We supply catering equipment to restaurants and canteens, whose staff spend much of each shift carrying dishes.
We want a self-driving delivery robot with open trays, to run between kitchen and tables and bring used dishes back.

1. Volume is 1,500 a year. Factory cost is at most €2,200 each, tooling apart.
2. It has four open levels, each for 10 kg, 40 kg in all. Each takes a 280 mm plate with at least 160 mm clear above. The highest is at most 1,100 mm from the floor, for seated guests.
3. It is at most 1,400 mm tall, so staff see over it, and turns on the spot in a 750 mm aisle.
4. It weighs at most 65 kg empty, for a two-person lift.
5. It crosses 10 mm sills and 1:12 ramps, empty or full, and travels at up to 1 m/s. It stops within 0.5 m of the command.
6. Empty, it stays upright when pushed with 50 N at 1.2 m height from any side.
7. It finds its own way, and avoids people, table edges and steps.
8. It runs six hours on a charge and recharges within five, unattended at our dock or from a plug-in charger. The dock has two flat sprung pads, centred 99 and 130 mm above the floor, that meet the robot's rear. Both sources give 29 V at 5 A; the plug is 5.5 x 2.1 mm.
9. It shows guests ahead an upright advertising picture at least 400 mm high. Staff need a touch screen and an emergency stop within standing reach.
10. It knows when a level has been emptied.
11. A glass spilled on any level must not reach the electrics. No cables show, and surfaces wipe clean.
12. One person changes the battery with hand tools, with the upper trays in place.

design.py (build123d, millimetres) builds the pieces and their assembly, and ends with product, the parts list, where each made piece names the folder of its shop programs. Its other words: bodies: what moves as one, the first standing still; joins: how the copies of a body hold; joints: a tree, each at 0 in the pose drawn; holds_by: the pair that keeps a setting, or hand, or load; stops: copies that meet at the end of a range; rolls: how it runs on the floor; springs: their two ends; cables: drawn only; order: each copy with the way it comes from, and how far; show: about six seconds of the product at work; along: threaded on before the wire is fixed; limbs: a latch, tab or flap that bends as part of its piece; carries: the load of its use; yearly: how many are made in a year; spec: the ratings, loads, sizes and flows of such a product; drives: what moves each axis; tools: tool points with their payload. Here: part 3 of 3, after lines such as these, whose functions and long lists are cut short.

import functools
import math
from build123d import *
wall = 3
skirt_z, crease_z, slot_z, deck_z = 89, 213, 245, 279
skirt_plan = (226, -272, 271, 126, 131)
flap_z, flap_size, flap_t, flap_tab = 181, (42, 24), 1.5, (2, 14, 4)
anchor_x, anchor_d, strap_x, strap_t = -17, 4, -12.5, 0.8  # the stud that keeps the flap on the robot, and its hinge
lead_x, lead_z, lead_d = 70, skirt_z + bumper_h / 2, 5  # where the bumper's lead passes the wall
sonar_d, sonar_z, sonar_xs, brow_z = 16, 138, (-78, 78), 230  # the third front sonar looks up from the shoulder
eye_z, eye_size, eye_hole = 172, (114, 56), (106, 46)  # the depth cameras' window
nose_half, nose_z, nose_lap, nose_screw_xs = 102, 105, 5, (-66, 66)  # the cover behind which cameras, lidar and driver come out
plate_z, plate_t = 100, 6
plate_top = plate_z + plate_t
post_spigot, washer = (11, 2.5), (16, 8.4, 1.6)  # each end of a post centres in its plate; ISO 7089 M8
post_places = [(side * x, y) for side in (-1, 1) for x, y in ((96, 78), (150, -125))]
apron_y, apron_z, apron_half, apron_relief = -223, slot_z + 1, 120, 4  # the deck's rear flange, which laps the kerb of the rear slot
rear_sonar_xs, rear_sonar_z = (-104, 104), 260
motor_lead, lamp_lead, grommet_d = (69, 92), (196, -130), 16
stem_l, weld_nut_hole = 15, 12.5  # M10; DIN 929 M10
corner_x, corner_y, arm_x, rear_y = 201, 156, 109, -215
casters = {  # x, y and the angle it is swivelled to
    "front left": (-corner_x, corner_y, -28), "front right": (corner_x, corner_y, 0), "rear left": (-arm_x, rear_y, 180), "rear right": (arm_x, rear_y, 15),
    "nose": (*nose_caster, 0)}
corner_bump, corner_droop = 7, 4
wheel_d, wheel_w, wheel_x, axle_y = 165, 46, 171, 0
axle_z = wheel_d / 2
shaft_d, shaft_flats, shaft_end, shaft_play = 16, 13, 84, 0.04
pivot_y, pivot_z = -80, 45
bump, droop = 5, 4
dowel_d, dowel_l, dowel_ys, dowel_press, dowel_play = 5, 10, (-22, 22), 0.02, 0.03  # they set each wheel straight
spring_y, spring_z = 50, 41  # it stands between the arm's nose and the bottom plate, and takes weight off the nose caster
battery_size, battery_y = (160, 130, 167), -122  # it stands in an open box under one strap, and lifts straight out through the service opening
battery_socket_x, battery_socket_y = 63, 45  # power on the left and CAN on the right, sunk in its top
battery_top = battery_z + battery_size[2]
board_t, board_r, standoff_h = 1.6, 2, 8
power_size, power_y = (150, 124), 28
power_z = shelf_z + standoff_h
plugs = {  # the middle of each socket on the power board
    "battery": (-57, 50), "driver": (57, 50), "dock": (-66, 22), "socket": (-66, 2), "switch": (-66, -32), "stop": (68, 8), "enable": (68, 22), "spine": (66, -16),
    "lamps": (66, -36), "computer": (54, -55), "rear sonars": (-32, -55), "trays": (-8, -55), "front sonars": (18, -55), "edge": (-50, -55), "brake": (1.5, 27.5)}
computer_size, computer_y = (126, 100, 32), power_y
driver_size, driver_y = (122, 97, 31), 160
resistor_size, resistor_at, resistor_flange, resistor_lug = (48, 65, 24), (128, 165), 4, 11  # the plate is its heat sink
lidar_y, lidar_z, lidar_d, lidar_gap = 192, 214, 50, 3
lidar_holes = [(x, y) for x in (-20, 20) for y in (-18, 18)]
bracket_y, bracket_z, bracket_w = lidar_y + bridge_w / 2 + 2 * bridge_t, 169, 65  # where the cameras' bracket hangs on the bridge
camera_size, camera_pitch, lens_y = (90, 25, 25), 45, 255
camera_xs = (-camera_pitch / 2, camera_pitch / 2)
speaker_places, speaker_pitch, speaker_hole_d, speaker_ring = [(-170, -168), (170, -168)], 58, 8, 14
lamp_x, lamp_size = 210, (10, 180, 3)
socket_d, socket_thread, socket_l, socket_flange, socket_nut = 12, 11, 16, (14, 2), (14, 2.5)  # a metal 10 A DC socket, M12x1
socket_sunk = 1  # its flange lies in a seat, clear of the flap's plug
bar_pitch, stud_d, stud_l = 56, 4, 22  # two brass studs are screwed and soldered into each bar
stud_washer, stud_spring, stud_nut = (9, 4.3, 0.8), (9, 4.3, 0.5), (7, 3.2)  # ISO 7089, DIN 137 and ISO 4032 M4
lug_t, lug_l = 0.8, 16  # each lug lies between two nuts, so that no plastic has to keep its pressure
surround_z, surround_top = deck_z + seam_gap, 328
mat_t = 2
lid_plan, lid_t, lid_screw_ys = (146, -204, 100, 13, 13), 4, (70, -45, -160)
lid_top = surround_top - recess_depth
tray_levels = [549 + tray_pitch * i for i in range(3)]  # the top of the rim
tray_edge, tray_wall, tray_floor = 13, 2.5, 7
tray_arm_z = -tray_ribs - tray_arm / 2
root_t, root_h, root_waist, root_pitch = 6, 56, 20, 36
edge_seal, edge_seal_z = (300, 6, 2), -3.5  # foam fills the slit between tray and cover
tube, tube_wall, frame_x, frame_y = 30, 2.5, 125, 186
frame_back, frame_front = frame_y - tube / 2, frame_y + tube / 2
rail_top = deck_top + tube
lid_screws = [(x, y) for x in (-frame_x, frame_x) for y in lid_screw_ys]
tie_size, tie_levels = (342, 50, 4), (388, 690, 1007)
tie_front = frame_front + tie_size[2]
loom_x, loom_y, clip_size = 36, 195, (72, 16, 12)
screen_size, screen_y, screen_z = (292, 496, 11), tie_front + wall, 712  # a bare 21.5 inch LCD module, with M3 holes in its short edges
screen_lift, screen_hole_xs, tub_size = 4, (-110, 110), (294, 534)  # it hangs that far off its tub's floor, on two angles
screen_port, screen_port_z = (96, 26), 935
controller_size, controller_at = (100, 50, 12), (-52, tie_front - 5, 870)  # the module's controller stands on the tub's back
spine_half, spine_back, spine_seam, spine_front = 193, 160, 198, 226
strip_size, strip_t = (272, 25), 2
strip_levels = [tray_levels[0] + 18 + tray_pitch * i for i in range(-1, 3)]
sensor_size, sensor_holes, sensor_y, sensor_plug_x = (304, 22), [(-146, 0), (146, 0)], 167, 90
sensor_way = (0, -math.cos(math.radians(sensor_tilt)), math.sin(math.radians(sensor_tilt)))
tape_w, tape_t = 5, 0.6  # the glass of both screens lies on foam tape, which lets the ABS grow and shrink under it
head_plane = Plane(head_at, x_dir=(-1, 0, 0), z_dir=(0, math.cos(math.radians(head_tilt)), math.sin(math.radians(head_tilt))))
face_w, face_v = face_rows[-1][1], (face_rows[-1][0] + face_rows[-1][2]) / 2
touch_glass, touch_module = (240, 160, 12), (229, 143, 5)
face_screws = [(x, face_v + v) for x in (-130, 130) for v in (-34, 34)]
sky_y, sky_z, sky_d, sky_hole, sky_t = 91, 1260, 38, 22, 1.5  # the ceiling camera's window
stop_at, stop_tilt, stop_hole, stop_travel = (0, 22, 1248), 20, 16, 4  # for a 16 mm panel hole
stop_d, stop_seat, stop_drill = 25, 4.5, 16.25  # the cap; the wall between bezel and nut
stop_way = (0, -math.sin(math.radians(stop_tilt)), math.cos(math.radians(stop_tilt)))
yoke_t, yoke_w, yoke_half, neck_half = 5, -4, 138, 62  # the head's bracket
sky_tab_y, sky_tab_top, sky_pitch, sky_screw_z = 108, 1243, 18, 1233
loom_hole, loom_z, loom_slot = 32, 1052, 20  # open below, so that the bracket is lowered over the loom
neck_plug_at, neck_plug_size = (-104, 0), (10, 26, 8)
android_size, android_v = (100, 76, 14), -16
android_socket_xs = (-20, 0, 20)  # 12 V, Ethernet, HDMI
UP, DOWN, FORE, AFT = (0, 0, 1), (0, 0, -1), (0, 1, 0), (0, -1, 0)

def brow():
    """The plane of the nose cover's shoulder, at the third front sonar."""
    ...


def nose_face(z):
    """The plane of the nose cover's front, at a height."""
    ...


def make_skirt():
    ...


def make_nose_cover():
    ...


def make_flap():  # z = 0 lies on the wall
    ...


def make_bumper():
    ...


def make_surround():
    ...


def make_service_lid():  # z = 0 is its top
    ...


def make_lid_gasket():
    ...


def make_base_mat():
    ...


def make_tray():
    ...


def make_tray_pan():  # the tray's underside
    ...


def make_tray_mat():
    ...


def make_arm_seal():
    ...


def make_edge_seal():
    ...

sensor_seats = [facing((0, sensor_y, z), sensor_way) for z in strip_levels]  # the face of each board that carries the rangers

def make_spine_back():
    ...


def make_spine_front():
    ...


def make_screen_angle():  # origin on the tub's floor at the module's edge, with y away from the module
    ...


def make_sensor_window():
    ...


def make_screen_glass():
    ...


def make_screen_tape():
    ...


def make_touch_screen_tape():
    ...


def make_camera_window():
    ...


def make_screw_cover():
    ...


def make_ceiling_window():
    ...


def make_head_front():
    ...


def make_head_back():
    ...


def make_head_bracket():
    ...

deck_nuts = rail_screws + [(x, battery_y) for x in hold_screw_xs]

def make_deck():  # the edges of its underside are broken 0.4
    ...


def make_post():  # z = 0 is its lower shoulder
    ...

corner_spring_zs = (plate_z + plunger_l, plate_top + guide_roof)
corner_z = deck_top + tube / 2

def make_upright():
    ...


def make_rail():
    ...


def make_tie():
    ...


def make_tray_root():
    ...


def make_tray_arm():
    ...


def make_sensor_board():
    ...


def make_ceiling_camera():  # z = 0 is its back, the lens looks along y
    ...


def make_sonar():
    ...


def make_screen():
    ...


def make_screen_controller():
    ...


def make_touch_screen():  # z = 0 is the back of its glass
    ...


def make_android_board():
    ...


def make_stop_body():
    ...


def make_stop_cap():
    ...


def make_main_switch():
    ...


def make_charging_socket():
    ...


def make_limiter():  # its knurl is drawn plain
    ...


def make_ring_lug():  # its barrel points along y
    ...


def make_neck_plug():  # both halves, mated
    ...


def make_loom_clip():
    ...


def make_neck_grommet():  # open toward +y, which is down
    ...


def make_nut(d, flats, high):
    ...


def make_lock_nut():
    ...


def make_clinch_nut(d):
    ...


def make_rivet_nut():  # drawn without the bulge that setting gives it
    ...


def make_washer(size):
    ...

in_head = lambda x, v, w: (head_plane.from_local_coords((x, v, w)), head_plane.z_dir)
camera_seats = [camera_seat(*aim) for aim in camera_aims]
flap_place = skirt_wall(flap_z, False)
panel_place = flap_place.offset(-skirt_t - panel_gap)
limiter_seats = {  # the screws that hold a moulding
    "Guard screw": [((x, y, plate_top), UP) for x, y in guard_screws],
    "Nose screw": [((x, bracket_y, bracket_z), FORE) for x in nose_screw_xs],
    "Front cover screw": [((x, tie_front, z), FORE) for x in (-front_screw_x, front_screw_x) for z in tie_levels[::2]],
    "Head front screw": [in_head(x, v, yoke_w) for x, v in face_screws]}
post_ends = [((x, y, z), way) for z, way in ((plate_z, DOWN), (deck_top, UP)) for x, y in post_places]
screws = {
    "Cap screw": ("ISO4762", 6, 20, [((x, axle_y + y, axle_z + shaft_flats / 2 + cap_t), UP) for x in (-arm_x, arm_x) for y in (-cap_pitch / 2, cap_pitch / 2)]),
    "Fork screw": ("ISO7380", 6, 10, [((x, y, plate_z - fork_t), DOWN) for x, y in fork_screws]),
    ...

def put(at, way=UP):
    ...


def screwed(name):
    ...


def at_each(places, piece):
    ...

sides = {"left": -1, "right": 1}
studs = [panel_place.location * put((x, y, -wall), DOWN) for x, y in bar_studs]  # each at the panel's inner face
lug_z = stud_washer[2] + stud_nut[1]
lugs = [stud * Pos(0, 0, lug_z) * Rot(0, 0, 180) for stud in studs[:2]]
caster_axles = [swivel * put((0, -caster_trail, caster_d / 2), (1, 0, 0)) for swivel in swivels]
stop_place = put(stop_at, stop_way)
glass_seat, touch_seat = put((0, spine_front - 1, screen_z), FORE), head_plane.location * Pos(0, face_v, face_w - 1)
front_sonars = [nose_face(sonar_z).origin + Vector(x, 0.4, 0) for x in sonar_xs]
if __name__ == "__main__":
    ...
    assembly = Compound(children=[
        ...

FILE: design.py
        *at_each(studs, make_washer(stud_washer)),  # Bar washer
        *at_each([stud * Pos(0, 0, z) for z in (stud_washer[2], lug_z + lug_t + stud_spring[2]) for stud in studs[:2]], make_nut(stud_d, *stud_nut)),  # Bar nut
        *at_each(lugs, make_ring_lug()),  # Ring lug
        *at_each([lug * Pos(0, 0, lug_t) for lug in lugs], make_washer(stud_spring)),  # Lug washer
        *at_each([stud * Pos(0, 0, stud_washer[2]) for stud in studs[2:]], make_lock_nut()),  # Bar lock nut
        panel_place.location * Pos(0, 0, -socket_sunk) * make_charging_socket(),  # Charging socket-1
        panel_place.location * Pos(0, 0, -wall - socket_nut[1]) * make_nut(socket_d, *socket_nut),  # Socket nut-1
        *at_each([Pos(x, y, plate_top) for x, y in post_places], make_post()),  # Post
        *at_each([put(*end) for end in post_ends], make_washer(washer)),  # Post washer
        make_skirt(),  # Skirt-1
        make_bumper(),  # Bumper-1
        make_nose_cover(),  # Nose cover-1
        nose_face(eye_z).location * make_camera_window(),  # Camera window-1
        *at_each([nose_face(bracket_z).location * Pos(x, 0) for x in nose_screw_xs], make_screw_cover()),  # Nose screw cover
        flap_place.location * make_flap(),  # Socket flap-1
        *at_each([put(at, FORE) for at in front_sonars] + [brow().location] + [put((x, apron_y, rear_sonar_z), AFT) for x in rear_sonar_xs], make_sonar()),  # Sonar
        make_deck(),  # Deck-1
        *at_each([put((x, y, deck_z), DOWN) for x, y in deck_nuts], make_clinch_nut(6)),  # Deck nut
        put((0, apron_y, rear_sonar_z), AFT) * make_main_switch(),  # Main switch-1

        *at_each([put((x, frame_y, corner_z), AFT) * Rot(0, 0, 180) for x in (-frame_x, frame_x)], make_rail()),  # Rail
        *at_each([Pos(x, frame_y, corner_z) for x in (-frame_x, frame_x)], make_upright()),  # Upright
        *at_each([put((0, frame_front, z), FORE) for z in tie_levels], make_tie()),  # Tie
        *at_each([put((loom_x, frame_front, z), AFT) for z in tie_levels[:2]], make_loom_clip()),  # Loom clip
        *at_each([Pos(x, y, rail_top) for x, y in lid_screws], make_rivet_nut()),  # Rivet nut
        make_surround(),  # Surround-1
        Pos(0, 0, lid_top) * make_service_lid(),  # Service lid-1
        Pos(0, 0, lid_top - lid_t) * make_lid_gasket(),  # Lid gasket-1
        Pos(0, 0, lid_top) * make_base_mat(),  # Base mat-1
        *at_each([put((0, frame_back, z + tray_arm_z), AFT) for z in tray_levels], make_tray_root()),  # Tray root
        *at_each([put((x, frame_back - root_t, z + tray_arm_z), AFT) for z in tray_levels for x in (-frame_x, frame_x)], make_tray_arm()),  # Tray arm
        *at_each([Pos(0, 0, z) for z in tray_levels], make_tray()),  # Tray
        *at_each([Pos(0, 0, z) for z in tray_levels], make_tray_pan()),  # Tray pan
        *at_each([Pos(0, 0, z - tray_floor) for z in tray_levels], make_tray_mat()),  # Tray mat
        make_spine_back(),  # Spine back-1
        *at_each([put((0, spine_back + strip_t, z), AFT) for z in strip_levels], make_sensor_window()),  # Sensor window
        *at_each([seat.offset(-board_t).location for seat in sensor_seats], make_sensor_board()),  # Sensor board
        *at_each([put((x, spine_back, z + tray_arm_z), AFT) for z in tray_levels for x in (-frame_x, frame_x)], make_arm_seal()),  # Arm seal
        *at_each([put((0, spine_back, z + edge_seal_z), AFT) for z in tray_levels], make_edge_seal()),  # Edge seal
        put((0, screen_y + screen_lift, screen_z), FORE) * make_screen(),  # Screen-1
        *at_each([put((0, screen_y, screen_z), FORE) * Rot(0, 0, turn) * Pos(0, screen_size[1] / 2) for turn in (0, 180)], make_screen_angle()),  # Screen angle
        put(controller_at, AFT) * make_screen_controller(),  # Screen controller-1
        make_spine_front(),  # Spine front-1
        glass_seat * make_screen_tape(),  # Screen tape-1
        glass_seat * Pos(0, 0, tape_t) * make_screen_glass(),  # Screen glass-1
        *at_each([put((x, spine_front, z), FORE) for (x, _, z), _ in screws["Front cover screw"][3] + screws["Neck screw"][3]], make_screw_cover()),  # Spine screw cover
        make_head_back(),  # Head back-1
        stop_place * make_stop_body(),  # Stop button body-1
        stop_place * make_stop_cap(),  # Stop button-1
        stop_place * Pos(0, 0, -stop_seat - 3) * make_nut(stop_hole, 19, 3),  # Stop button nut-1
        make_head_bracket(),  # Head bracket-1
        put((0, tie_front, loom_z), FORE) * make_neck_grommet(),  # Neck grommet-1
        put(*in_head(*neck_plug_at, yoke_w)) * make_neck_plug(),  # Neck plug-1
        put((0, sky_tab_y - yoke_t / 2, sky_screw_z), AFT) * make_ceiling_camera(),  # Ceiling camera-1
        head_plane.offset(yoke_w).location * make_android_board(),  # Android board-1
        head_plane.location * make_head_front(),  # Head front-1
        Pos(0, sky_y, sky_z) * make_ceiling_window(),  # Ceiling window-1
        touch_seat * make_touch_screen_tape(),  # Touch screen tape-1
        touch_seat * Pos(0, 0, tape_t) * make_touch_screen(),  # Touch screen-1
        *at_each([put(*in_head(x, v, face_w)) for x, v in face_screws], make_screw_cover()),  # Head screw cover
        *at_each([put(*seat) for seats in limiter_seats.values() for seat in seats], make_limiter()),  # Limiter
        *screwed("Cap screw"),  # Cap screw
        *screwed("Fork screw"),  # Fork screw
        *screwed("Stop post screw"),  # Stop post screw
        *screwed("Guide screw"),  # Guide screw
        *screwed("Guard screw"),  # Guard screw
        *screwed("Box screw"),  # Box screw
        *screwed("Strap screw"),  # Strap screw
        *screwed("Resistor screw"),  # Resistor screw
        *screwed("Bridge screw"),  # Bridge screw
        *screwed("Nose screw"),  # Nose screw
        *screwed("Board screw"),  # Board screw
        *screwed("Computer screw"),  # Computer screw
        *screwed("Plate screw"),  # Plate screw
        *screwed("Speaker screw"),  # Speaker screw
        *screwed("Lidar screw"),  # Lidar screw
        *screwed("Camera screw"),  # Camera screw
        *screwed("Bracket screw"),  # Bracket screw
        *screwed("Post screw"),  # Post screw
        *screwed("Skirt screw"),  # Skirt screw
        *screwed("Rail screw"),  # Rail screw
        *screwed("Lid screw"),  # Lid screw
        *screwed("Root screw"),  # Root screw
        *screwed("Sensor screw"),  # Sensor screw
        *screwed("Back cover screw"),  # Back cover screw
        *screwed("Tray screw"),  # Tray screw
        *screwed("Screen screw"),  # Screen screw
        *screwed("Angle screw"),  # Angle screw
        *screwed("Controller screw"),  # Controller screw
        *screwed("Front cover screw"),  # Front cover screw
        *screwed("Neck screw"),  # Neck screw
        *screwed("Head back screw"),  # Head back screw
        *screwed("Head front screw"),  # Head front screw
        *screwed("Android screw"),  # Android screw
        *screwed("Ceiling camera screw"),  # Ceiling camera screw
    ])


def each(name, *numbers):
    """The copies of a piece: those numbered, or all of a kind of screw."""
    return [f"{name}-{n}" for n in numbers or range(1, len(screws[name][3]) + 1)]


def made(name, material, finish):
    return {name: {"folder": name.lower().replace(" ", "_"), "material": material, "finish": finish}}


def bought(name, sold_as, finish, grams, **more):
    return {name: {"bought": sold_as, "finish": finish, "grams": grams, **more}}


def tapped(d, holes, depth=7, start=0):
    return [{"male": False, "d": d, "pitch": {3: 0.5, 4: 0.7, 10: 1.5}[d], "from": [x, y, start], "to": [x, y, depth]} for x, y in holes]


def step(copies, way, travel=40):
    return {"put": [copies] if isinstance(copies, str) else copies, "from": list(way), "travel": travel}


def group(name, *steps):
    return {"group": name, "steps": [{"put": [steps[0]]}, *steps[1:]]}


def cable(d, finish, *points):
    """A cable through points on the base, or on the body named first in a point."""
    on, at = zip(*[(p[0], Vector(p[1:])) if isinstance(p[0], str) else ("base", Vector(p)) for p in points])
    ways = [(b - a).normalized() for a, b in zip(at, at[1:])]
    ways = [ways[0], *((a + b).normalized() for a, b in zip(ways, ways[1:])), ways[-1]]
    return {"d": d, "finish": finish, "through": [[body, list(p), list(w)] for body, p, w in zip(on, at, ways)]}


def plug(name, rise=18, shift=0):
    """A cable's first two points, at a socket of the power board."""
    x, y = plugs[name]
    return [(x + shift, power_y + y, power_z + board_t + z) for z in (0, rise)]


def battery_plug(side):
    return [(side * battery_socket_x, battery_y + battery_socket_y, battery_top + z) for z in (-8, 12)]


def computer_port(x, end):
    """A cable's first two points, at the front (1) or the rear (-1) of the computer's top."""
    return [(x, computer_y + end * (38 + y), computer_top + z) for y, z in ((0, 0), (4, 15))]


def resistor_end(end):
    x, y = resistor_at
    return [(x, y + end * (resistor_size[1] / 2 + resistor_lug + out), plate_top + resistor_size[2] / 2 + z) for out, z in ((12, 10), (0, 0))]


def to_the_switch(side, z):
    """Beside the battery and behind it, to a terminal of the main switch."""
    return [(side * 94, -70, z), (side * 94, -168, z), (side * 72, -194, z), (side * 22, -194, z), (side * 7, -198, z), (side * 3, apron_y + 17, z)]


def on_controller(x, z):
    return controller_at[0] + x, controller_at[1] - controller_size[2] / 2, controller_at[2] + z


def android_plug(n):
    return [android_top(android_socket_xs[n] * k, v, lift) for k, v, lift in ((0.6, -63, 7), (1, -46, 4), (1, -36, 4))]


def neck_plug(end):
    x, v = neck_plug_at
    return on_yoke(*[(x, v + end * (neck_plug_size[1] / 2 + out), neck_plug_size[2] / 2) for out in (14, 0)])


def on_yoke(*points):
    return [tuple(head_plane.from_local_coords((x, v, yoke_w + w))) for x, v, w in points]


def behind_panel(x, y, depth):
    return tuple(panel_place.from_local_coords((x, y, -depth)))


def over_the_board(x):
    return [(x, -5, 260), (x, 70, 258), (x, 100, 232)]


def up_the_spine(x, top):
    return [(x, 45, 268), (x, 75, 291), (x, 115, 301), (x, 164, 304), (x, 191, 328), *[(x, loom_y, z) for z in range(365, top - 20, 50)], (x, loom_y, top)]


def through_the_neck(x):
    return [(x, loom_y, 1000), (x, loom_y, 1028), (x, 198, 1043), (x, 207.5, loom_z), (x, 216, 1061), (x, 217, 1076), (x, 216, 1098)]


def motor_parts(n):
    """The fixed and the turning parts of hub motor n."""
    return ([f"Motor {part}-{n}" for part in ("shaft", "stator", "winding", "encoder")],
            [f"Motor {part}-{n}" for part in ("shell", "magnets", "cover", "seal")] + each("Motor bearing", 2 * n - 1, 2 * n) + [f"Tyre-{n}"])


STEEL, STRONG_STEEL, FRAME_PAINT, WHITE, GREY = "mild steel S235", "structural steel S355", "dark grey paint", "#dcdcda plastic", "#c2c6cb plastic"
HUB_MOTOR = "6.5 inch brushless servo hub motor, 24 V 160 W, 8 N m, with Hall sensors and 1400 line encoder"
CASTER = "swivel caster 75 mm, M10 stem, ball race, polyurethane tread"
RUBBER_STOP = "self-adhesive polyurethane buffer 12.7 x 3.6"
TAPE = f"double-sided acrylic foam tape {tape_w} x {tape_t}"
STOP = "latching emergency stop button 16 mm, 2 NC contacts, 24 V 3 A"
pair = (("black rubber", -1), ("red rubber", 1))  # two leads side by side
numbered_sides = list(enumerate(sides.items(), 1))
numbered_casters = list(enumerate(casters, 1))
stem_bodies = ["left plunger", "right plunger", "left arm", "right arm", "base"]  # what each caster is screwed into
caster_parts = lambda n: [f"Caster {part}-{n}" for part in ("stem", "fork", "wheel")]
driver_top, computer_top = plate_top + driver_size[2], plate_top + computer_size[2]
normal, outward = tuple(head_plane.z_dir), flap_place.z_dir
android_top = lambda x, v, lift=0: on_yoke((x, android_v + v, 4 + board_t + lift))[0]

product = {
    "name": "Restaurant delivery robot",
    "yearly": 1500,
    "pieces": {
        **made("Bottom plate", STEEL, FRAME_PAINT), **made("Deck", STEEL, FRAME_PAINT), **made("Post", "free-cutting steel 11SMnPb30", "zinc steel"),
        **made("Pivot fork", STEEL, "zinc steel"), **made("Pivot pin", "stainless steel 303", "stainless steel"), **made("Swing arm", "aluminium 6061-T6", "aluminium"),
        **made("Axle cap", STRONG_STEEL, "zinc steel"), **made("Spring", "stainless steel 304", "stainless steel"), **made("Stop post", "aluminium 6061-T6", "aluminium"),
        **made("Battery box", "galvanised steel DX51D", "zinc steel"), **made("Battery pad", "foam", "black rubber"), **made("Wheel guard", "ABS", "black plastic"),
        **made("Caster guide", "aluminium 6061-T6", "aluminium"), **made("Plunger", "stainless steel 303", "stainless steel"), **made("Corner spring", "stainless steel 304", "stainless steel"),
        **made("Tail cover", "galvanised steel DX51D", "zinc steel"), **made("Battery strap", "galvanised steel DX51D", "zinc steel"), **made("Board shelf", "galvanised steel DX51D", "zinc steel"),
        **made("Camera bracket", "galvanised steel DX51D", "zinc steel"), **made("Screen angle", "galvanised steel DX51D", "zinc steel"), **made("Arm seal", "rubber NBR", "light grey rubber"),
        **made("Lidar bridge", "galvanised steel DX51D", "zinc steel"), **made("Charging panel", "PC-ABS V0", "black plastic"), **made("Charging bar", "brass C260", "nickel"),
        **made("Power board", "FR4", "green plastic"), **made("Sensor board", "FR4", "green plastic"),
        **made("Skirt", "ABS", WHITE), **made("Nose cover", "ABS", WHITE), **made("Socket flap", "TPE", WHITE), **made("Camera window", "acrylic", "clear"),
        **made("Surround", "ABS", WHITE), **made("Service lid", "aluminium 5052-H32", "aluminium"), **made("Base mat", "silicone", "#a9a29c rubber"),
        **made("Rail", STRONG_STEEL, FRAME_PAINT), **made("Upright", STRONG_STEEL, FRAME_PAINT), **made("Tie", STEEL, FRAME_PAINT),
        **made("Tray root", STEEL, FRAME_PAINT), **made("Tray arm", STRONG_STEEL, FRAME_PAINT),
        **made("Tray", "ABS", WHITE), **made("Tray pan", "ABS", WHITE), **made("Tray mat", "silicone", "#b9b2ac rubber"),
        **made("Spine back", "ABS", GREY), **made("Spine front", "ABS", "black plastic"), **made("Sensor window", "acrylic", "black plastic"),
        **made("Head back", "ABS", GREY), **made("Head front", "ABS", "white plastic"), **made("Head bracket", "aluminium 5052-H32", "aluminium"), **made("Ceiling window", "acrylic", "black plastic"),
        **bought("Motor shaft", HUB_MOTOR, "steel", 105, material="steel C45"), **bought("Motor stator", HUB_MOTOR, "blackened steel", 950), **bought("Motor winding", HUB_MOTOR, "copper", 430),
        **bought("Motor encoder", HUB_MOTOR, "green plastic", 10), **bought("Motor magnets", HUB_MOTOR, "nickel", 180), **bought("Motor shell", HUB_MOTOR, "black paint", 780),
        **bought("Motor cover", HUB_MOTOR, "black paint", 140), **bought("Motor bearing", HUB_MOTOR, "steel", 39),  # 6003-2RS
        **bought("Motor seal", HUB_MOTOR, "black rubber", 3, material="rubber NBR"), **bought("Tyre", HUB_MOTOR, "black rubber", 360),
        **bought("Caster stem", CASTER, "zinc steel", 70, threads=[{"male": True, "d": 10, "pitch": 1.5, "from": [0, 0, plate_z], "to": [0, 0, plate_z + stem_l]}]),
        **bought("Caster fork", CASTER, "black paint", 200), **bought("Caster wheel", CASTER, "#14203a plastic", 125),
        **bought("Bush", "flanged polymer plain bearing 10 x 12 x 9", "dark grey plastic", 1, material="acetal (POM)"),
        **bought("Guide bush", "polymer plain bearing 16 x 18 x 12", "dark grey plastic", 1, material="acetal (POM)"),
        **bought("Bump stop", RUBBER_STOP, "black rubber", 1, material="rubber"), **bought("Droop stop", RUBBER_STOP, "black rubber", 1, material="rubber"),
        **bought("Caster buffer", "self-adhesive rubber ring 34 x 22 x 6", "black rubber", 3, material="rubber"),
        **bought("Limiter", "flanged knurled compression limiter for M4, 3 long", "brass", 0.7, material="brass C360"),
        **bought("Bar stud", f"brass stud DIN 976 M4x{stud_l}", "brass", 2, material="brass C360", threads=[{"male": True, "d": stud_d, "pitch": 0.7, "from": [0, 0, 0], "to": [0, 0, stud_l]}]),
        **bought("Ring lug", "crimp ring terminal M4 for 1.5 mm2, tinned copper", "nickel", 1, material="copper"),
        **bought("Edge seal", "self-adhesive closed-cell silicone foam strip 6 x 2", "light grey rubber", 1, material="foam"),
        **bought("Grommet", "rubber grommet 16 x 11 for 6 mm plate", "black rubber", 2, material="rubber"),
        **bought("Neck grommet", "open rubber grommet 32 x 27 for 5 mm plate", "black rubber", 4, material="rubber"),
        **bought("Neck plug", "keyed, latching 4-pole in-line plug and socket, 3 A, on a self-adhesive base", "black plastic", 4, material="PA6"),
        **bought("Loom clip", "self-adhesive hinged flat cable clip 68 x 7", "white plastic", 7, material="PA6"),
        **bought("Lid gasket", "self-adhesive closed-cell EPDM foam strip 10 x 5", "black rubber", 8, material="foam"),
        **bought("Spine screw cover", "self-adhesive screw cover 16", "black plastic", 0.1, material="PVC"), **bought("Head screw cover", "self-adhesive screw cover 16", "white plastic", 0.1, material="PVC"),
        **bought("Nose screw cover", "self-adhesive screw cover 16", WHITE, 0.1, material="PVC"),
        **bought("Weld nut", "hexagon weld nut DIN 929 M10, unplated", FRAME_PAINT, 10, material=STEEL, threads=tapped(10, [(0, 0)], 8, -1.1)),
        **bought("Rivet nut", "blind rivet nut M4, knurled, reduced head, grip 0.5 to 3", "zinc steel", 1.2, material=STEEL, threads=tapped(4, [(0, 0)], -10.5, -5)),
        **bought("Battery", "LiFePO4 battery pack 24 V 22 Ah with protection board (BMS, 40 A), thermistor and CAN charge counter, XT60 socket", "blue plastic", 5390),
        **bought("Servo driver", "two-channel hub servo driver 24 V, 2 x 15 A rated, 30 A peak, CAN, quick-stop input", "black paint", 480),
        **bought("Brake resistor", "aluminium-housed wirewound resistor 0.47 ohm, rated 100 W", "aluminium", 115),
        **bought("Computer", "fanless Linux navigation computer 12 V 12 W with inertial unit, CAN, Wi-Fi and 4G", "aluminium", 520),
        **bought("Lidar", "2D time-of-flight lidar 5 V 2 W, USB", "black plastic", 150, threads=tapped(3, lidar_holes)),
        **bought("Depth camera", "RGB-D depth camera 5 V 2 W, USB", "dark grey paint", 75, threads=tapped(3, [(x, 0) for x in camera_xs])),
        **bought("Ceiling camera", "infrared ceiling-tag camera 5 V 1 W, USB", "black plastic", 30, threads=tapped(3, [(-sky_pitch / 2, 0), (sky_pitch / 2, 0)])),
        **bought("Sonar", "ultrasonic sensor 5 V, 16 mm, in a push-in rubber sleeve", "dark grey plastic", 8, material="rubber"),
        **bought("Speaker", "boxed speaker 4 ohm 3 W", "black plastic", 60), **bought("Floor lamp", "self-adhesive blue LED strip 12 V 1.5 W", "blue plastic", 8),
        **bought("Bumper", "self-adhesive rubber safety edge 14 x 8 with tape switch and 8k2 end resistor, 5 V", "black rubber", 75, material="rubber"),
        **bought("Screen", "21.5 inch LCD module 1920 x 1080, LVDS, LED backlight 17 W", "black paint", 1700, threads=[
            {"male": False, "d": 3, "pitch": 0.5, "from": [x, end * screen_size[1] / 2, screen_size[2] / 2], "to": [x, end * (screen_size[1] / 2 - 5), screen_size[2] / 2]} for x in screen_hole_xs for end in (-1, 1)]),
        **bought("Screen controller", "HDMI to LVDS controller with backlight driver, 24 V 3 W", "green plastic", 50),
        **bought("Screen glass", "toughened cover glass 308 x 546 x 3 with ground edges", "clear", 1260, material="glass"),
        **bought("Touch screen", "10.1 inch touch display with cover glass, 5 V 3 W", "black plastic", 380),
        **bought("Screen tape", TAPE, "black rubber", 4, material="foam"), **bought("Touch screen tape", TAPE, "black rubber", 2, material="foam"),
        **bought("Android board", "Android single-board computer 12 V 5 W, on spacers", "green plastic", 80),
        **bought("Stop button body", STOP, "black plastic", 12, threads=[{"male": True, "d": stop_hole, "pitch": 1, "from": [0, 0, 0], "to": [0, 0, -12]}]),
        **bought("Stop button", STOP, "#c0141e plastic", 5),
        **bought("Stop button nut", "panel nut M16x1", "nickel", 3, threads=[{"male": False, "d": stop_hole, "pitch": 1, "from": [0, 0, 0], "to": [0, 0, 3]}]),
        **bought("Main switch", "two-pole snap-in rocker switch 16 A", "black plastic", 6, material="PA6"),
        **bought("Charging socket", "metal DC panel socket 5.5 x 2.1, type DC-099, 30 V 10 A", "nickel", 8,
                 threads=[{"male": True, "d": socket_d, "pitch": 1, "from": [0, 0, 0], "to": [0, 0, -socket_thread]}]),
        **bought("Socket nut", "panel nut M12x1", "nickel", 1, threads=[{"male": False, "d": socket_d, "pitch": 1, "from": [0, 0, 0], "to": [0, 0, socket_nut[1]]}]),
        "Bar washer": {"bought": "ISO7089 M4"}, "Bar nut": {"bought": "ISO4032 M4"}, "Lug washer": {"bought": "DIN137 M4"}, "Bar lock nut": {"bought": "ISO10511 M4"},
        "Pin clip": {"bought": "DIN6799 8"}, "Bridge nut": {"bought": "CLINCH M4"}, "Deck nut": {"bought": "CLINCH M6"}, "Standoff": {"bought": f"STANDOFF M3x{standoff_h}"},
        "Bracket nut": {"bought": "CLINCH M3"}, "Dowel": {"bought": f"ISO2338 {dowel_d}x{dowel_l}"}, "Post washer": {"bought": "ISO7089 M8"},
        **{name: {"bought": f"{standard} {'' if standard == 'TAPPING' else 'M'}{d}x{length}"} for name, (standard, d, length, _) in screws.items()},
    },
    "bodies": {
        "base": ["Bottom plate-1"],
        **{f"{name} arm": [f"Swing arm-{n}", f"Axle cap-{n}", *each("Bush", 2 * n - 1, 2 * n), *each("Cap screw", 2 * n - 1, 2 * n), *motor_parts(n)[0], f"Caster stem-{n + 2}"] for n, (name, _) in numbered_sides},
        **{f"{name} plunger": [f"Plunger-{n}", f"Caster stem-{n}", f"Pin clip-{n + 2}"] for n, (name, _) in numbered_sides},
        **{f"{name} wheel": motor_parts(n)[1] for n, (name, _) in numbered_sides},
        **{f"{name} fork": [f"Caster fork-{n}"] for n, name in numbered_casters},
        **{f"{name} caster": [f"Caster wheel-{n}"] for n, name in numbered_casters},
        "stop button": ["Stop button-1"],
    },
    "joins": [
        *[[f"Bush-{n}", f"Swing arm-{(n + 1) // 2}", "press"] for n in range(1, 5)],
        *[join for n in (1, 2) for join in (
            [f"Pin clip-{n}", f"Pivot pin-{n}", "snap"], [f"Bump stop-{n}", f"Stop post-{n}", "glue"], [f"Droop stop-{n}", f"Tail cover-{n}", "glue"],
            [f"Pin clip-{n + 2}", f"Plunger-{n}", "snap"], [f"Bush-{n + 4}", f"Caster guide-{n}", "press"], [f"Guide bush-{n}", f"Caster guide-{n}", "press"],
            [f"Caster buffer-{n}", "Bottom plate-1", "glue"], [f"Nose screw cover-{n}", "Nose cover-1", "glue"],
            [f"Floor lamp-{n}", "Bottom plate-1", "glue"], [f"Bracket nut-{n}", "Lidar bridge-1", "press"],
            [f"Rail-{n}", f"Upright-{n}", "weld"], *([tie, f"Upright-{n}", "weld"] for tie in each("Tie", 1, 2, 3)))],  # MIG
        *[[f"Tray arm-{n}", f"Tray root-{(n + 1) // 2}", "weld"] for n in range(1, 7)],
        ["Weld nut-1", "Bottom plate-1", "weld"],  # projection welded
        *[join for n in range(1, 5) for join in (
            [f"Dowel-{n}", "Bottom plate-1", "press"], [f"Standoff-{n}", "Board shelf-1", "press"], [f"Bar stud-{n}", f"Charging bar-{2 - n % 2}", "solder"],
            [f"Sensor window-{n}", "Spine back-1", "glue"], [f"Head screw cover-{n}", "Head front-1", "glue"])],
        *[join for n in range(1, 7) for join in ([f"Deck nut-{n}", "Deck-1", "press"], [f"Bridge nut-{n}", "Lidar bridge-1", "press"], [f"Arm seal-{n}", "Spine back-1", "glue"])],
        *[join for n in (1, 2, 3) for join in ([f"Battery pad-{n}", "Battery box-1" if n < 3 else "Battery strap-1", "glue"], [f"Edge seal-{n}", "Spine back-1", "glue"])],
        *[[f"Limiter-{n}", moulding, "press"] for n, moulding in enumerate(each("Wheel guard", 1, 1, 2, 2) + ["Nose cover-1"] * 2 + ["Spine front-1"] * 4 + ["Head front-1"] * 4, 1)],
        *[[f"Rivet nut-{n}", f"Rail-{(n + 2) // 3}", "crimp"] for n in range(1, 7)],  # each is upset in its hole by the setting tool
        *[[f"Spine screw cover-{n}", "Spine front-1", "glue"] for n in range(1, 9)],
        *[[f"Loom clip-{n}", f"Tie-{n}", "glue"] for n in (1, 2)], ["Lid gasket-1", "Service lid-1", "glue"],
        *[[f"Sonar-{n}", "Nose cover-1" if n < 4 else "Deck-1", "press"] for n in range(1, 6)],
        *[[f"Tray mat-{n}", f"Tray-{n}", "rests"] for n in (1, 2, 3)], *[["Base mat-1", under, "rests"] for under in ("Surround-1", "Service lid-1")],
        ["Main switch-1", "Deck-1", "snap"], ["Socket flap-1", "Skirt-1", "snap"], ["Neck plug-1", "Head bracket-1", "glue"],
        ["Bumper-1", "Skirt-1", "glue"], ["Camera window-1", "Nose cover-1", "glue"],
        ["Screen tape-1", "Spine front-1", "glue"], ["Screen glass-1", "Screen tape-1", "glue"],
        ["Touch screen tape-1", "Head front-1", "glue"], ["Touch screen-1", "Touch screen tape-1", "glue"], ["Ceiling window-1", "Head front-1", "glue"],
    ],
    "joints": [
        *[joint for name, side in sides.items() for joint in (
            {"name": f"{name} suspension", "type": "hinge", "on": "base", "moves": f"{name} arm", "at": [side * arm_x, pivot_y, pivot_z], "axis": [1, 0, 0], "range": [-droop, bump]},
            {"name": f"{name} plunger", "type": "slide", "on": "base", "moves": f"{name} plunger", "at": [side * corner_x, corner_y, plate_top], "axis": [0, 0, 1], "range": [-corner_droop, corner_bump]},
            {"name": f"{name} wheel", "type": "hinge", "on": f"{name} arm", "moves": f"{name} wheel", "at": [side * wheel_x, axle_y, axle_z], "axis": [1, 0, 0]})],
        *[joint for (name, (x, y, _)), axle, body in zip(casters.items(), caster_axles, stem_bodies) for joint in (
            {"name": f"{name} swivel", "type": "hinge", "on": body, "moves": f"{name} fork", "at": [x, y, plate_z - 10], "axis": [0, 0, 1]},
            {"name": f"{name} caster", "type": "hinge", "on": f"{name} fork", "moves": f"{name} caster", "at": list(axle.position), "axis": list(Plane(axle).z_dir)})],
        {"name": "stop", "type": "slide", "on": "base", "moves": "stop button", "at": stop_at, "axis": stop_way, "range": [-stop_travel, 0], "holds_by": ["Stop button body-1", "Stop button-1"]},
    ],
    "limbs": [  # the flap is lifted by its tab to plug a charger in, and stays on its stud
        {"name": "flap", "of": "Socket flap-1", "box": [[strap_x, -flap_size[1], -10], [flap_size[0], flap_size[1], 10]],
         "at": list(flap_place.from_local_coords((strap_x, 0, strap_t / 2))), "axis": list(-flap_place.y_dir), "range": [0, 100]}],
    "stops": [
        *[{"joint": f"{name} suspension", "at": at, "between": [f"Swing arm-{n}", f"{stop}-{n}"]} for n, (name, _) in numbered_sides for at, stop in ((-droop, "Droop stop"), (bump, "Bump stop"))],
        *[{"joint": f"{name} plunger", "at": at, "between": between} for n, (name, _) in numbered_sides
          for at, between in ((-corner_droop, [f"Pin clip-{n + 2}", f"Bush-{n + 4}"]), (corner_bump, [f"Caster stem-{n}", f"Caster buffer-{n}"]))],
        *[{"joint": "stop", "at": at, "between": ["Stop button-1", "Stop button body-1"]} for at in (-stop_travel, 0)],
    ],
    "springs": [{"copy": f"{spring}-{n}", "from": [f"{name} {body}", [side * x, y, low]], "to": ["base", [side * x, y, high]]} for n, (name, side) in numbered_sides
                for spring, body, x, y, (low, high) in (("Spring", "arm", arm_x, spring_y, (spring_z, plate_z)), ("Corner spring", "plunger", corner_x, corner_y, corner_spring_zs))],
    "drives": [{"joint": f"{name} wheel", "by": [f"Motor stator-{n}", f"Motor magnets-{n}"], "rated": 8, "peak": 15, "speed": 1200, "brake": False} for n, (name, _) in numbered_sides],
    "rolls": {"along": [0, 1, 0], "wheels": [[f"{name} wheel", f"Tyre-{n}"] for n, (name, _) in numbered_sides] + [[f"{name} caster", f"Caster wheel-{n}"] for n, name in numbered_casters]},
    "tools": [{"on": "Base mat-1", "at": [0, -56, surround_top], "payload_kg": 10}] + [{"on": f"Tray mat-{n}", "at": [0, -32, z - tray_floor + mat_t], "payload_kg": 10} for n, z in enumerate(tray_levels, 1)],
    "carries": [{"on": [tray], "newtons": 100} for tray in ["Service lid-1", *each("Tray", 1, 2, 3)]],
    # Supply rails, all made on the power board from the 24 V 22 Ah battery, whose charge counter reports to the computer (CAN):
    #   24 V drive, 17 A rated, 30 A fuse, through relays K1 and K2: servo driver, and from it both hub motors (three phases, Hall sensors and encoder in one cable each).
    #     K2 closes first and fills the driver's capacitors through 22 ohm; K1 then bridges the resistor. The controller reads the rail, and so finds a welded contact.
    #     Each relay hangs on its own contact of the stop button and its own transistor; the first contact also feeds the driver's quick-stop input.
    #     The safety edge (pressed, cut or unplugged) opens only that input: the driver brakes, stays powered and holds the robot, on a ramp too.
    #     The stop button, a plugged-in charger or the controller opens it as well, and two seconds later the relays cut the drives.
    #     K2 then lays the rail on the brake resistor (0.47 ohm, 100 W; 14 A and 91 W at 1 m/s), through the main switch's second pole: switched off, the robot rolls free.
    #   24 V switched, 3 A, 5 A fuse, through the main switch: the large screen's controller, the relays' coils and both converters.
    #   12 V, 5 A for 3.4 A of load: computer, Android board, floor lamps. The computer feeds and reads lidar and both depth cameras (USB), drives the speakers, and commands the driver (CAN).
    #     The Android board feeds and reads touch screen and ceiling camera, and drives the large screen (HDMI).
    #   5 V, 1 A: the board's controller, five sonars, four dish sensor boards, the safety edge.
    #   Charge, 29 V 5 A, 7.5 A fuse: dock bars or socket, each through an ideal diode (0.1 W) that keeps it dead, and each read by the controller. There is no fan.
    # No two sockets of the power board take the same plug.
    "cables": [
        cable(7, "red rubber", *battery_plug(-1), (-62, -52, 308), (-60, 20, 292), (-58, 62, 268), *plug("battery", 24)[::-1]),
        cable(7, "red rubber", *plug("driver", 20), (72, 86, 260), (90, 98, 236), (84, 108, 202), (58, 118, 166), (53, 120, driver_top)),
        *[cable(7, "black rubber", *[(f"{name} arm", side * (wheel_x - shaft_end + x), axle_y, axle_z) for x in (26, 0)], (side * 67, 9, 80), (side * 59, 36, 75), (side * 65, 74, 74),
                *[(side * motor_lead[0], motor_lead[1], z) for z in (96, 116)], (side * 68, 96, 150), (side * 62, 119, 171), (side * 54, 141, 155), (side * 53, 143, driver_top)) for name, side in sides.items()],
        cable(3, "red rubber", *plug("enable", 18), (80, 56, 246), (83, 70, 226), (74, 100, 190), (34, 117, 156), (28, 120, driver_top)),
        cable(4, "black rubber", *plug("computer", 20), (50, -37, 250), (45, -46, 234), (41, -44, 185), *computer_port(38, -1)[::-1]),
        cable(3, "grey rubber", *computer_port(38, 1), (38, 94, 166), (24, 116, 154), (18, 120, driver_top)),  # CAN
        cable(3, "grey rubber", *computer_port(52, -1), (56, -43, 185), (60, -46, 281), (62, -62, 301), *battery_plug(1)[::-1]),  # CAN
        cable(4, "grey rubber", *computer_port(-38, 1), (-38, 100, 180), (-20, 138, 220), (-10, lidar_y - 26, lidar_z + 12)),
        *[cable(4, "grey rubber", *computer_port(46 * side, 1), (side * 44, 110, z / 2 + 90), (side * 54, 160, z), (side * 58, 218, z),
                *[tuple(seat.from_local_coords((side * (camera_size[0] / 2 + x), 0, out))) for x, out in ((20, -3), (12, 11), (0, camera_size[2] / 2))])
          for side, z, seat in zip((-1, 1), (lidar_z + 8, driver_top + 9), camera_seats)],
        *[cable(1.6, finish, (side * computer_size[0] / 2, computer_y - 44, 128 + s), (side * 76, computer_y - 48, 130 + s), (side * 102, -70, 146 + s), (side * 130, -144, 158 + s), (x + s, y + 4, 148), (x + 3 * s, y, plate_top + 26))
          for side, (x, y) in zip((-1, 1), speaker_places) for finish, s in pair],
        *[cable(2.5, finish, *plug("dock", 16, 2.5 * s), (-84, 40 + 2 * s, 238), (-91, -40, 215 + 2 * s), (-93, -150, 200 + 2 * s), (-84, -205, 186 + 2 * s), (-46 + 2 * s, -242, 172),
                *[tuple((lug * Pos(x, lug_l + y, z)).position) for x, y, z in ((6, 16, 10), (0, 5, 3), (0, 0, 2))])
          for (finish, s), lug in zip(pair, lugs)],
        cable(4, "black rubber", *plug("socket", 14), (-84, 16, 238), (-89, -100, 228), (-86, -186, 218), (-36, -208, 198), *[behind_panel(x, 0, socket_sunk + socket_l + out) for x, out in ((-4, 16), (0, 0))]),
        cable(4, "black rubber", *plug("switch", 20), (-80, -24, 254), *to_the_switch(-1, rear_sonar_z - 3.5)),
        cable(3, "red rubber", *plug("brake", 24), (-30, 36, 262), (-76, -20, 266), *to_the_switch(-1, rear_sonar_z + 3.5)),
        cable(3, "red rubber", *to_the_switch(1, rear_sonar_z + 3.5)[::-1], (98, -10, 236), (116, 70, 200), (126, 102, 156), *resistor_end(-1)),
        cable(3, "black rubber", *plug("brake", 20, 3), *over_the_board(8)[1:], (80, 140, 200), (124, 206, 160), *resistor_end(1)),
        *[cable(3, "black rubber", *plug("rear sonars", 26, x / 40), (x / 3 - 26, -42, 258), (x * 0.8, -48, 256), (x * 0.98, -80, 256), (x * 0.98, -185, rear_sonar_z), (x, apron_y + 18, rear_sonar_z)) for x in rear_sonar_xs],
        *[cable(3, "black rubber", *plug("front sonars", 26, at.X / 20), *over_the_board(18 + at.X / 20), (at.X * 0.8, 125, 200), (at.X * 1.17, 160, 168), (at.X * 1.15, 215, 145), (at.X, at.Y - 30, sonar_z), (at.X, at.Y - 18, sonar_z))
          for at in front_sonars],
        cable(3, "black rubber", *plug("front sonars", 26), *over_the_board(18), (31, 150, 226), (32, 210, 224), (22, 226, 223), *[tuple(brow().offset(-z).origin) for z in (28, 18)]),
        cable(3, "black rubber", *plug("edge", 26), (-30, -6, 265), *over_the_board(40)[1:], (66, 140, 185), (lead_x, 212, 150), (lead_x - 8, 246, 122), (lead_x, 257, 105), (lead_x, 266, lead_z), (lead_x, skirt_plan[2], lead_z)),
        *[cable(1.6, finish, *plug("lamps", 14 if side > 0 else 30, 2 * side + s), (side * 90, -36 + s, 238 if side > 0 else 254), (side * 178, -100, 190 + s), *[(side * lamp_lead[0] + s, lamp_lead[1], z) for z in (130, 97)],
                (side * (lamp_x - 4) + s, -116, 92), (side * lamp_x + s, axle_y - lamp_size[1] / 2, plate_z - lamp_size[2] / 2))
          for side in (-1, 1) for finish, s in pair],
        *[cable(3, "black rubber", *plug("trays", 34, 2 * k - 3), *up_the_spine(64 - 4 * k, z - 30)[:(-1 if k == 0 else None)], (sensor_plug_x - 4, 193, z - 8),
                *[tuple(seat.from_local_coords((sensor_plug_x, 0, -back))) for back in (18, board_t)]) for k, (z, seat) in enumerate(zip(strip_levels, sensor_seats))],
        cable(4, "black rubber", *plug("spine", 26, -2), *up_the_spine(40, controller_at[2] - 50), (30, 187, controller_at[2] - 14), on_controller(56, 0), on_controller(40, 0)),  # large screen
        *[cable(d, finish, on_controller(x, 17), on_controller(x, 40), (controller_at[0] + x + 10, tie_front - 3, screen_port_z - 2), (controller_at[0] + x + 10, screen_y + screen_lift, screen_port_z))
          for d, finish, x in ((3, "grey rubber", 14), (2, "red rubber", 4))],  # LVDS and backlight
        cable(5, "black rubber", *plug("spine", 30, 2), *up_the_spine(20, 900), *through_the_neck(2.5), *android_plug(0)),
        cable(5, "grey rubber", *computer_port(-38, -1), (-38, -44, 185), (-26, -45, 244), (0, -16, 268), *up_the_spine(8, 900), *through_the_neck(-2.5), *android_plug(1)),  # Ethernet
        cable(5, "grey rubber", *android_plug(2)[::-1], *through_the_neck(-7.5)[::-1], on_controller(34, 70), on_controller(32, 17)),  # HDMI
        cable(4, "red rubber", *plug("stop", 26), *up_the_spine(30, 900), *through_the_neck(7.5), *on_yoke((-34, -76, 12), (-76, -54, 10)), *neck_plug(-1)),  # two pairs
        cable(4, "red rubber", *neck_plug(1)[::-1], *on_yoke((-94, 54, 5), (-76, 68, -10)), (40, 72, 1214), (8, 38, 1208), *[tuple((stop_place * Pos(0, 0, z)).position) for z in (-34, -24)]),
        cable(1, "orange plastic", android_top(34, 0), android_top(34, 0, 20), tuple(head_plane.from_local_coords((34, android_v, face_w - 1 + tape_t - touch_module[2])))),
        cable(3, "grey rubber", android_top(30, 24), android_top(30, 28, 10), (-30, 110, 1226), (-26, 94, sky_screw_z), (-14, sky_y, sky_screw_z)),
    ],
    "order": [
        {"put": ["Bottom plate-1"]},
        step("Weld nut-1", UP), step(each("Dowel", 1, 2, 3, 4), DOWN), step(each("Grommet", 1, 2, 3, 4), UP), step(each("Floor lamp", 1, 2), DOWN),
        step(each("Post", 1, 2, 3, 4), UP), step(each("Post washer", 1, 2, 3, 4), DOWN), step(each("Post screw", 1, 2, 3, 4), DOWN),
        step(each("Pivot fork", 1, 2), DOWN), step(each("Fork screw"), DOWN, 80),
        step(each("Stop post", 1, 2), DOWN), step(each("Stop post screw"), UP), step(each("Bump stop", 1, 2), DOWN), step(each("Spring", 1, 2), DOWN, 60),

        *[s for n, (name, side) in numbered_sides for s in (
            group(f"{name} drive", f"Swing arm-{n}", step(f"Bush-{2 * n - 1}", (-1, 0, 0)), step(f"Bush-{2 * n}", (1, 0, 0)), step(sum(motor_parts(n), []), (side, 0, 0)),
                  step(f"Axle cap-{n}", UP), step(each("Cap screw", 2 * n - 1, 2 * n), UP)),
            step(f"@{name} drive", DOWN, 120), step(f"Pivot pin-{n}", (-side, 0, 0), 50), step(f"Pin clip-{n}", FORE, 50),
            group(f"{name} tail cover", f"Tail cover-{n}", step(f"Droop stop-{n}", DOWN)), step(f"@{name} tail cover", UP),
            group(f"{name} guard", f"Wheel guard-{n}", step(each("Limiter", 2 * n - 1, 2 * n), UP)), step(f"@{name} guard", UP, 70),
            group(f"{name} guide", f"Caster guide-{n}", step(f"Guide bush-{n}", DOWN), step(f"Bush-{n + 4}", UP)), step(f"@{name} guide", UP),
            step(each("Guide screw", 2 * n - 1, 2 * n), DOWN), step(f"Caster buffer-{n}", DOWN),
            group(f"{name} corner", f"Plunger-{n}", step(caster_parts(n), DOWN), step(f"Corner spring-{n}", UP, 70)), step(f"@{name} corner", DOWN, 100), step(f"Pin clip-{n + 2}", AFT))],
        *[step(caster_parts(n), DOWN) for n in (3, 4, 5)],
        step(each("Guard screw"), UP), step("Servo driver-1", UP), step(each("Plate screw"), UP), step(each("Speaker", 1, 2), UP), step(each("Speaker screw"), UP),
        step("Brake resistor-1", UP), step(each("Resistor screw"), UP), step("Computer-1", UP), step(each("Computer screw"), UP),
        group("shelf", "Board shelf-1", step(each("Standoff", 1, 2, 3, 4), DOWN, 110)), step("@shelf", UP, 60), step("Battery box-1", UP), step(each("Box screw"), UP, 110),
        step(each("Battery pad", 1, 2), UP, 70), step("Power board-1", UP), step(each("Board screw"), UP),
        group("charging panel", "Charging panel-1", step("Charging socket-1", outward), step("Socket nut-1", -outward)),
        *[group(f"bar {n}", f"Charging bar-{n}", step(each("Bar stud", n, n + 2), -outward)) for n in (1, 2)],
        group("skirt", "Skirt-1", step("Bumper-1", FORE), step("@bar 1", outward), step("@bar 2", outward), step("@charging panel", -outward), step(each("Bar washer", 1, 2, 3, 4), -outward),
              step(each("Bar nut", 1, 2) + each("Bar lock nut", 1, 2), -outward), step(each("Ring lug", 1, 2), -outward), step(each("Lug washer", 1, 2), -outward), step(each("Bar nut", 3, 4), -outward),
              step("Socket flap-1", outward)),
        group("deck", "Deck-1", step(each("Deck nut", *range(1, 7)), DOWN), step(each("Sonar", 4, 5), AFT), step("Main switch-1", AFT), step("@skirt", DOWN, 60), step(each("Skirt screw"), UP)),
        step("@deck", UP, 200), step(each("Post washer", 5, 6, 7, 8), UP), step(each("Post screw", 5, 6, 7, 8), UP),
        group("spine frame", "Tie-1", step(each("Upright", 1, 2), AFT), step(each("Tie", 2, 3), FORE), step(each("Rail", 1, 2), AFT)),
        step("@spine frame", UP), step(each("Rail screw"), UP), step(each("Rivet nut", *range(1, 7)), UP), step("Surround-1", UP, 780), step(each("Loom clip", 1, 2), AFT),
        *[s for n in (1, 2, 3) for s in (group(f"tray frame {n}", f"Tray root-{n}", step(each("Tray arm", 2 * n - 1, 2 * n), AFT)), step(f"@tray frame {n}", AFT))],
        step(each("Root screw"), FORE),
        group("spine back", "Spine back-1", step(each("Sensor window", 1, 2, 3, 4), AFT), step(each("Arm seal", *range(1, 7)) + each("Edge seal", 1, 2, 3), AFT),
              step(each("Sensor board", 1, 2, 3, 4), -Vector(sensor_way)), step(each("Sensor screw"), -Vector(sensor_way))),
        step("@spine back", AFT, 450), step(each("Back cover screw"), FORE),
        *[s for n in (3, 2, 1) for s in (
            step(f"Tray-{n}", AFT, 400), {"put": [f"Tray pan-{n}"], "path": [[0, 0, -30], [0, -400, 0]]},
            step(each("Tray screw", *range(4 * n - 3, 4 * n + 1)), DOWN), {"put": [f"Tray mat-{n}"], "path": [[0, 0, 10], [0, -400, 0]]})],
        group("screen", "Screen-1", step("Screen angle-1", DOWN), step("Screen angle-2", UP), step(each("Screen screw", 1, 2), DOWN), step(each("Screen screw", 3, 4), UP)),
        group("spine front", "Spine front-1", step(each("Limiter", 7, 8, 9, 10), FORE), step("Screen controller-1", AFT), step(each("Controller screw"), AFT),
              step("@screen", FORE), step(each("Angle screw"), FORE), step("Screen tape-1", FORE), step("Screen glass-1", FORE)),
        # The loom's four head leads are drawn out through the neck slot as the front cover goes on
        step("@spine front", FORE, 110), step(each("Front cover screw"), FORE),
        group("head bracket", "Head bracket-1", step("Neck grommet-1", FORE), step("Ceiling camera-1", AFT), step(each("Ceiling camera screw"), FORE),
              step("Android board-1", normal), step(each("Android screw"), normal), step("Neck plug-1", normal)),
        group("head", "Head back-1", step(["Stop button body-1", "Stop button-1"], stop_way), {"put": ["Stop button nut-1"], "path": [[-22 * c for c in stop_way], [0, 120, 0]]},
              step("@head bracket", FORE, 160), step(each("Head back screw"), FORE)),
        # The open head is lowered over those leads. They are plugged into the Android board and the neck plug, and only then is the face closed
        step("@head", UP, 150), step(each("Neck screw"), FORE), step(each("Spine screw cover", *range(1, 9)), FORE),
        group("face", "Head front-1", step(each("Limiter", 11, 12, 13, 14), normal, 70), step("Touch screen tape-1", normal), step("Touch screen-1", normal), step("Ceiling window-1", UP)),
        step("@face", normal, 70), step(each("Head front screw"), normal, 70), step(each("Head screw cover", 1, 2, 3, 4), normal),
        # Lidar and cameras go in through the nose, and the battery through the service opening, just as they do in service
        group("cameras", "Camera bracket-1", *[step(f"Depth camera-{n}", seat.z_dir, 10) for n, seat in enumerate(camera_seats, 1)],
              *[step(each("Camera screw", 2 * n - 1, 2 * n), -seat.z_dir) for n, seat in enumerate(camera_seats, 1)]),
        group("lidar", "Lidar bridge-1", step(each("Bracket nut", 1, 2) + each("Bridge nut", 5, 6), AFT), step(each("Bridge nut", 1, 2, 3, 4), UP), step("Lidar-1", UP), step(each("Lidar screw"), DOWN),
              step("@cameras", FORE), step(each("Bracket screw"), FORE, 60)),
        {"put": ["@lidar"], "path": [[0, 35, 0], [0, 0, 6], [0, 100, 0]]}, step(each("Bridge screw"), DOWN),
        group("nose", "Nose cover-1", step(each("Limiter", 5, 6), FORE, 60), step("Camera window-1", FORE), step(each("Sonar", 1, 2), FORE), step("Sonar-3", brow().z_dir)),
        step("@nose", FORE, 100), step(each("Nose screw"), FORE, 60), step(each("Nose screw cover", 1, 2), FORE),
        {"put": ["Battery-1"], "path": [[0, 0, 225], [0, -300, 0]]},
        group("strap", "Battery strap-1", step("Battery pad-3", DOWN)), step("@strap", UP, 80), step(each("Strap screw"), UP, 80),
        group("service lid", "Service lid-1", step("Lid gasket-1", DOWN)), step("@service lid", UP), step(each("Lid screw"), UP), step("Base mat-1", UP),
    ],
    "show": [
        {"move": {f"{name} swivel": -angle for name, (_, _, angle) in casters.items() if angle}, "seconds": 0.6},
        {"move": {"roll": 400}, "seconds": 1},
        *[{"move": {"roll": roll, "left plunger": left, "right plunger": right}, "seconds": 0.25} for roll, left, right in ((480, corner_bump, 0), (560, 0, corner_bump), (640, 0, 0))],
        {"move": {"roll": 1000}, "seconds": 1},
        {"move": {"stop": -stop_travel}, "seconds": 0.3}, {"move": {"stop": 0}, "seconds": 0.3},
        {"move": {f"{name} swivel": 180 - angle for name, (_, _, angle) in casters.items()}, "seconds": 0.6},
        {"move": {"roll": 0}, "seconds": 2},
    ],
    "spec": {"size": [484, 551, 1265], "grams": 55000, "volts": 24, "watts": 72, "run_hours": 6},
}
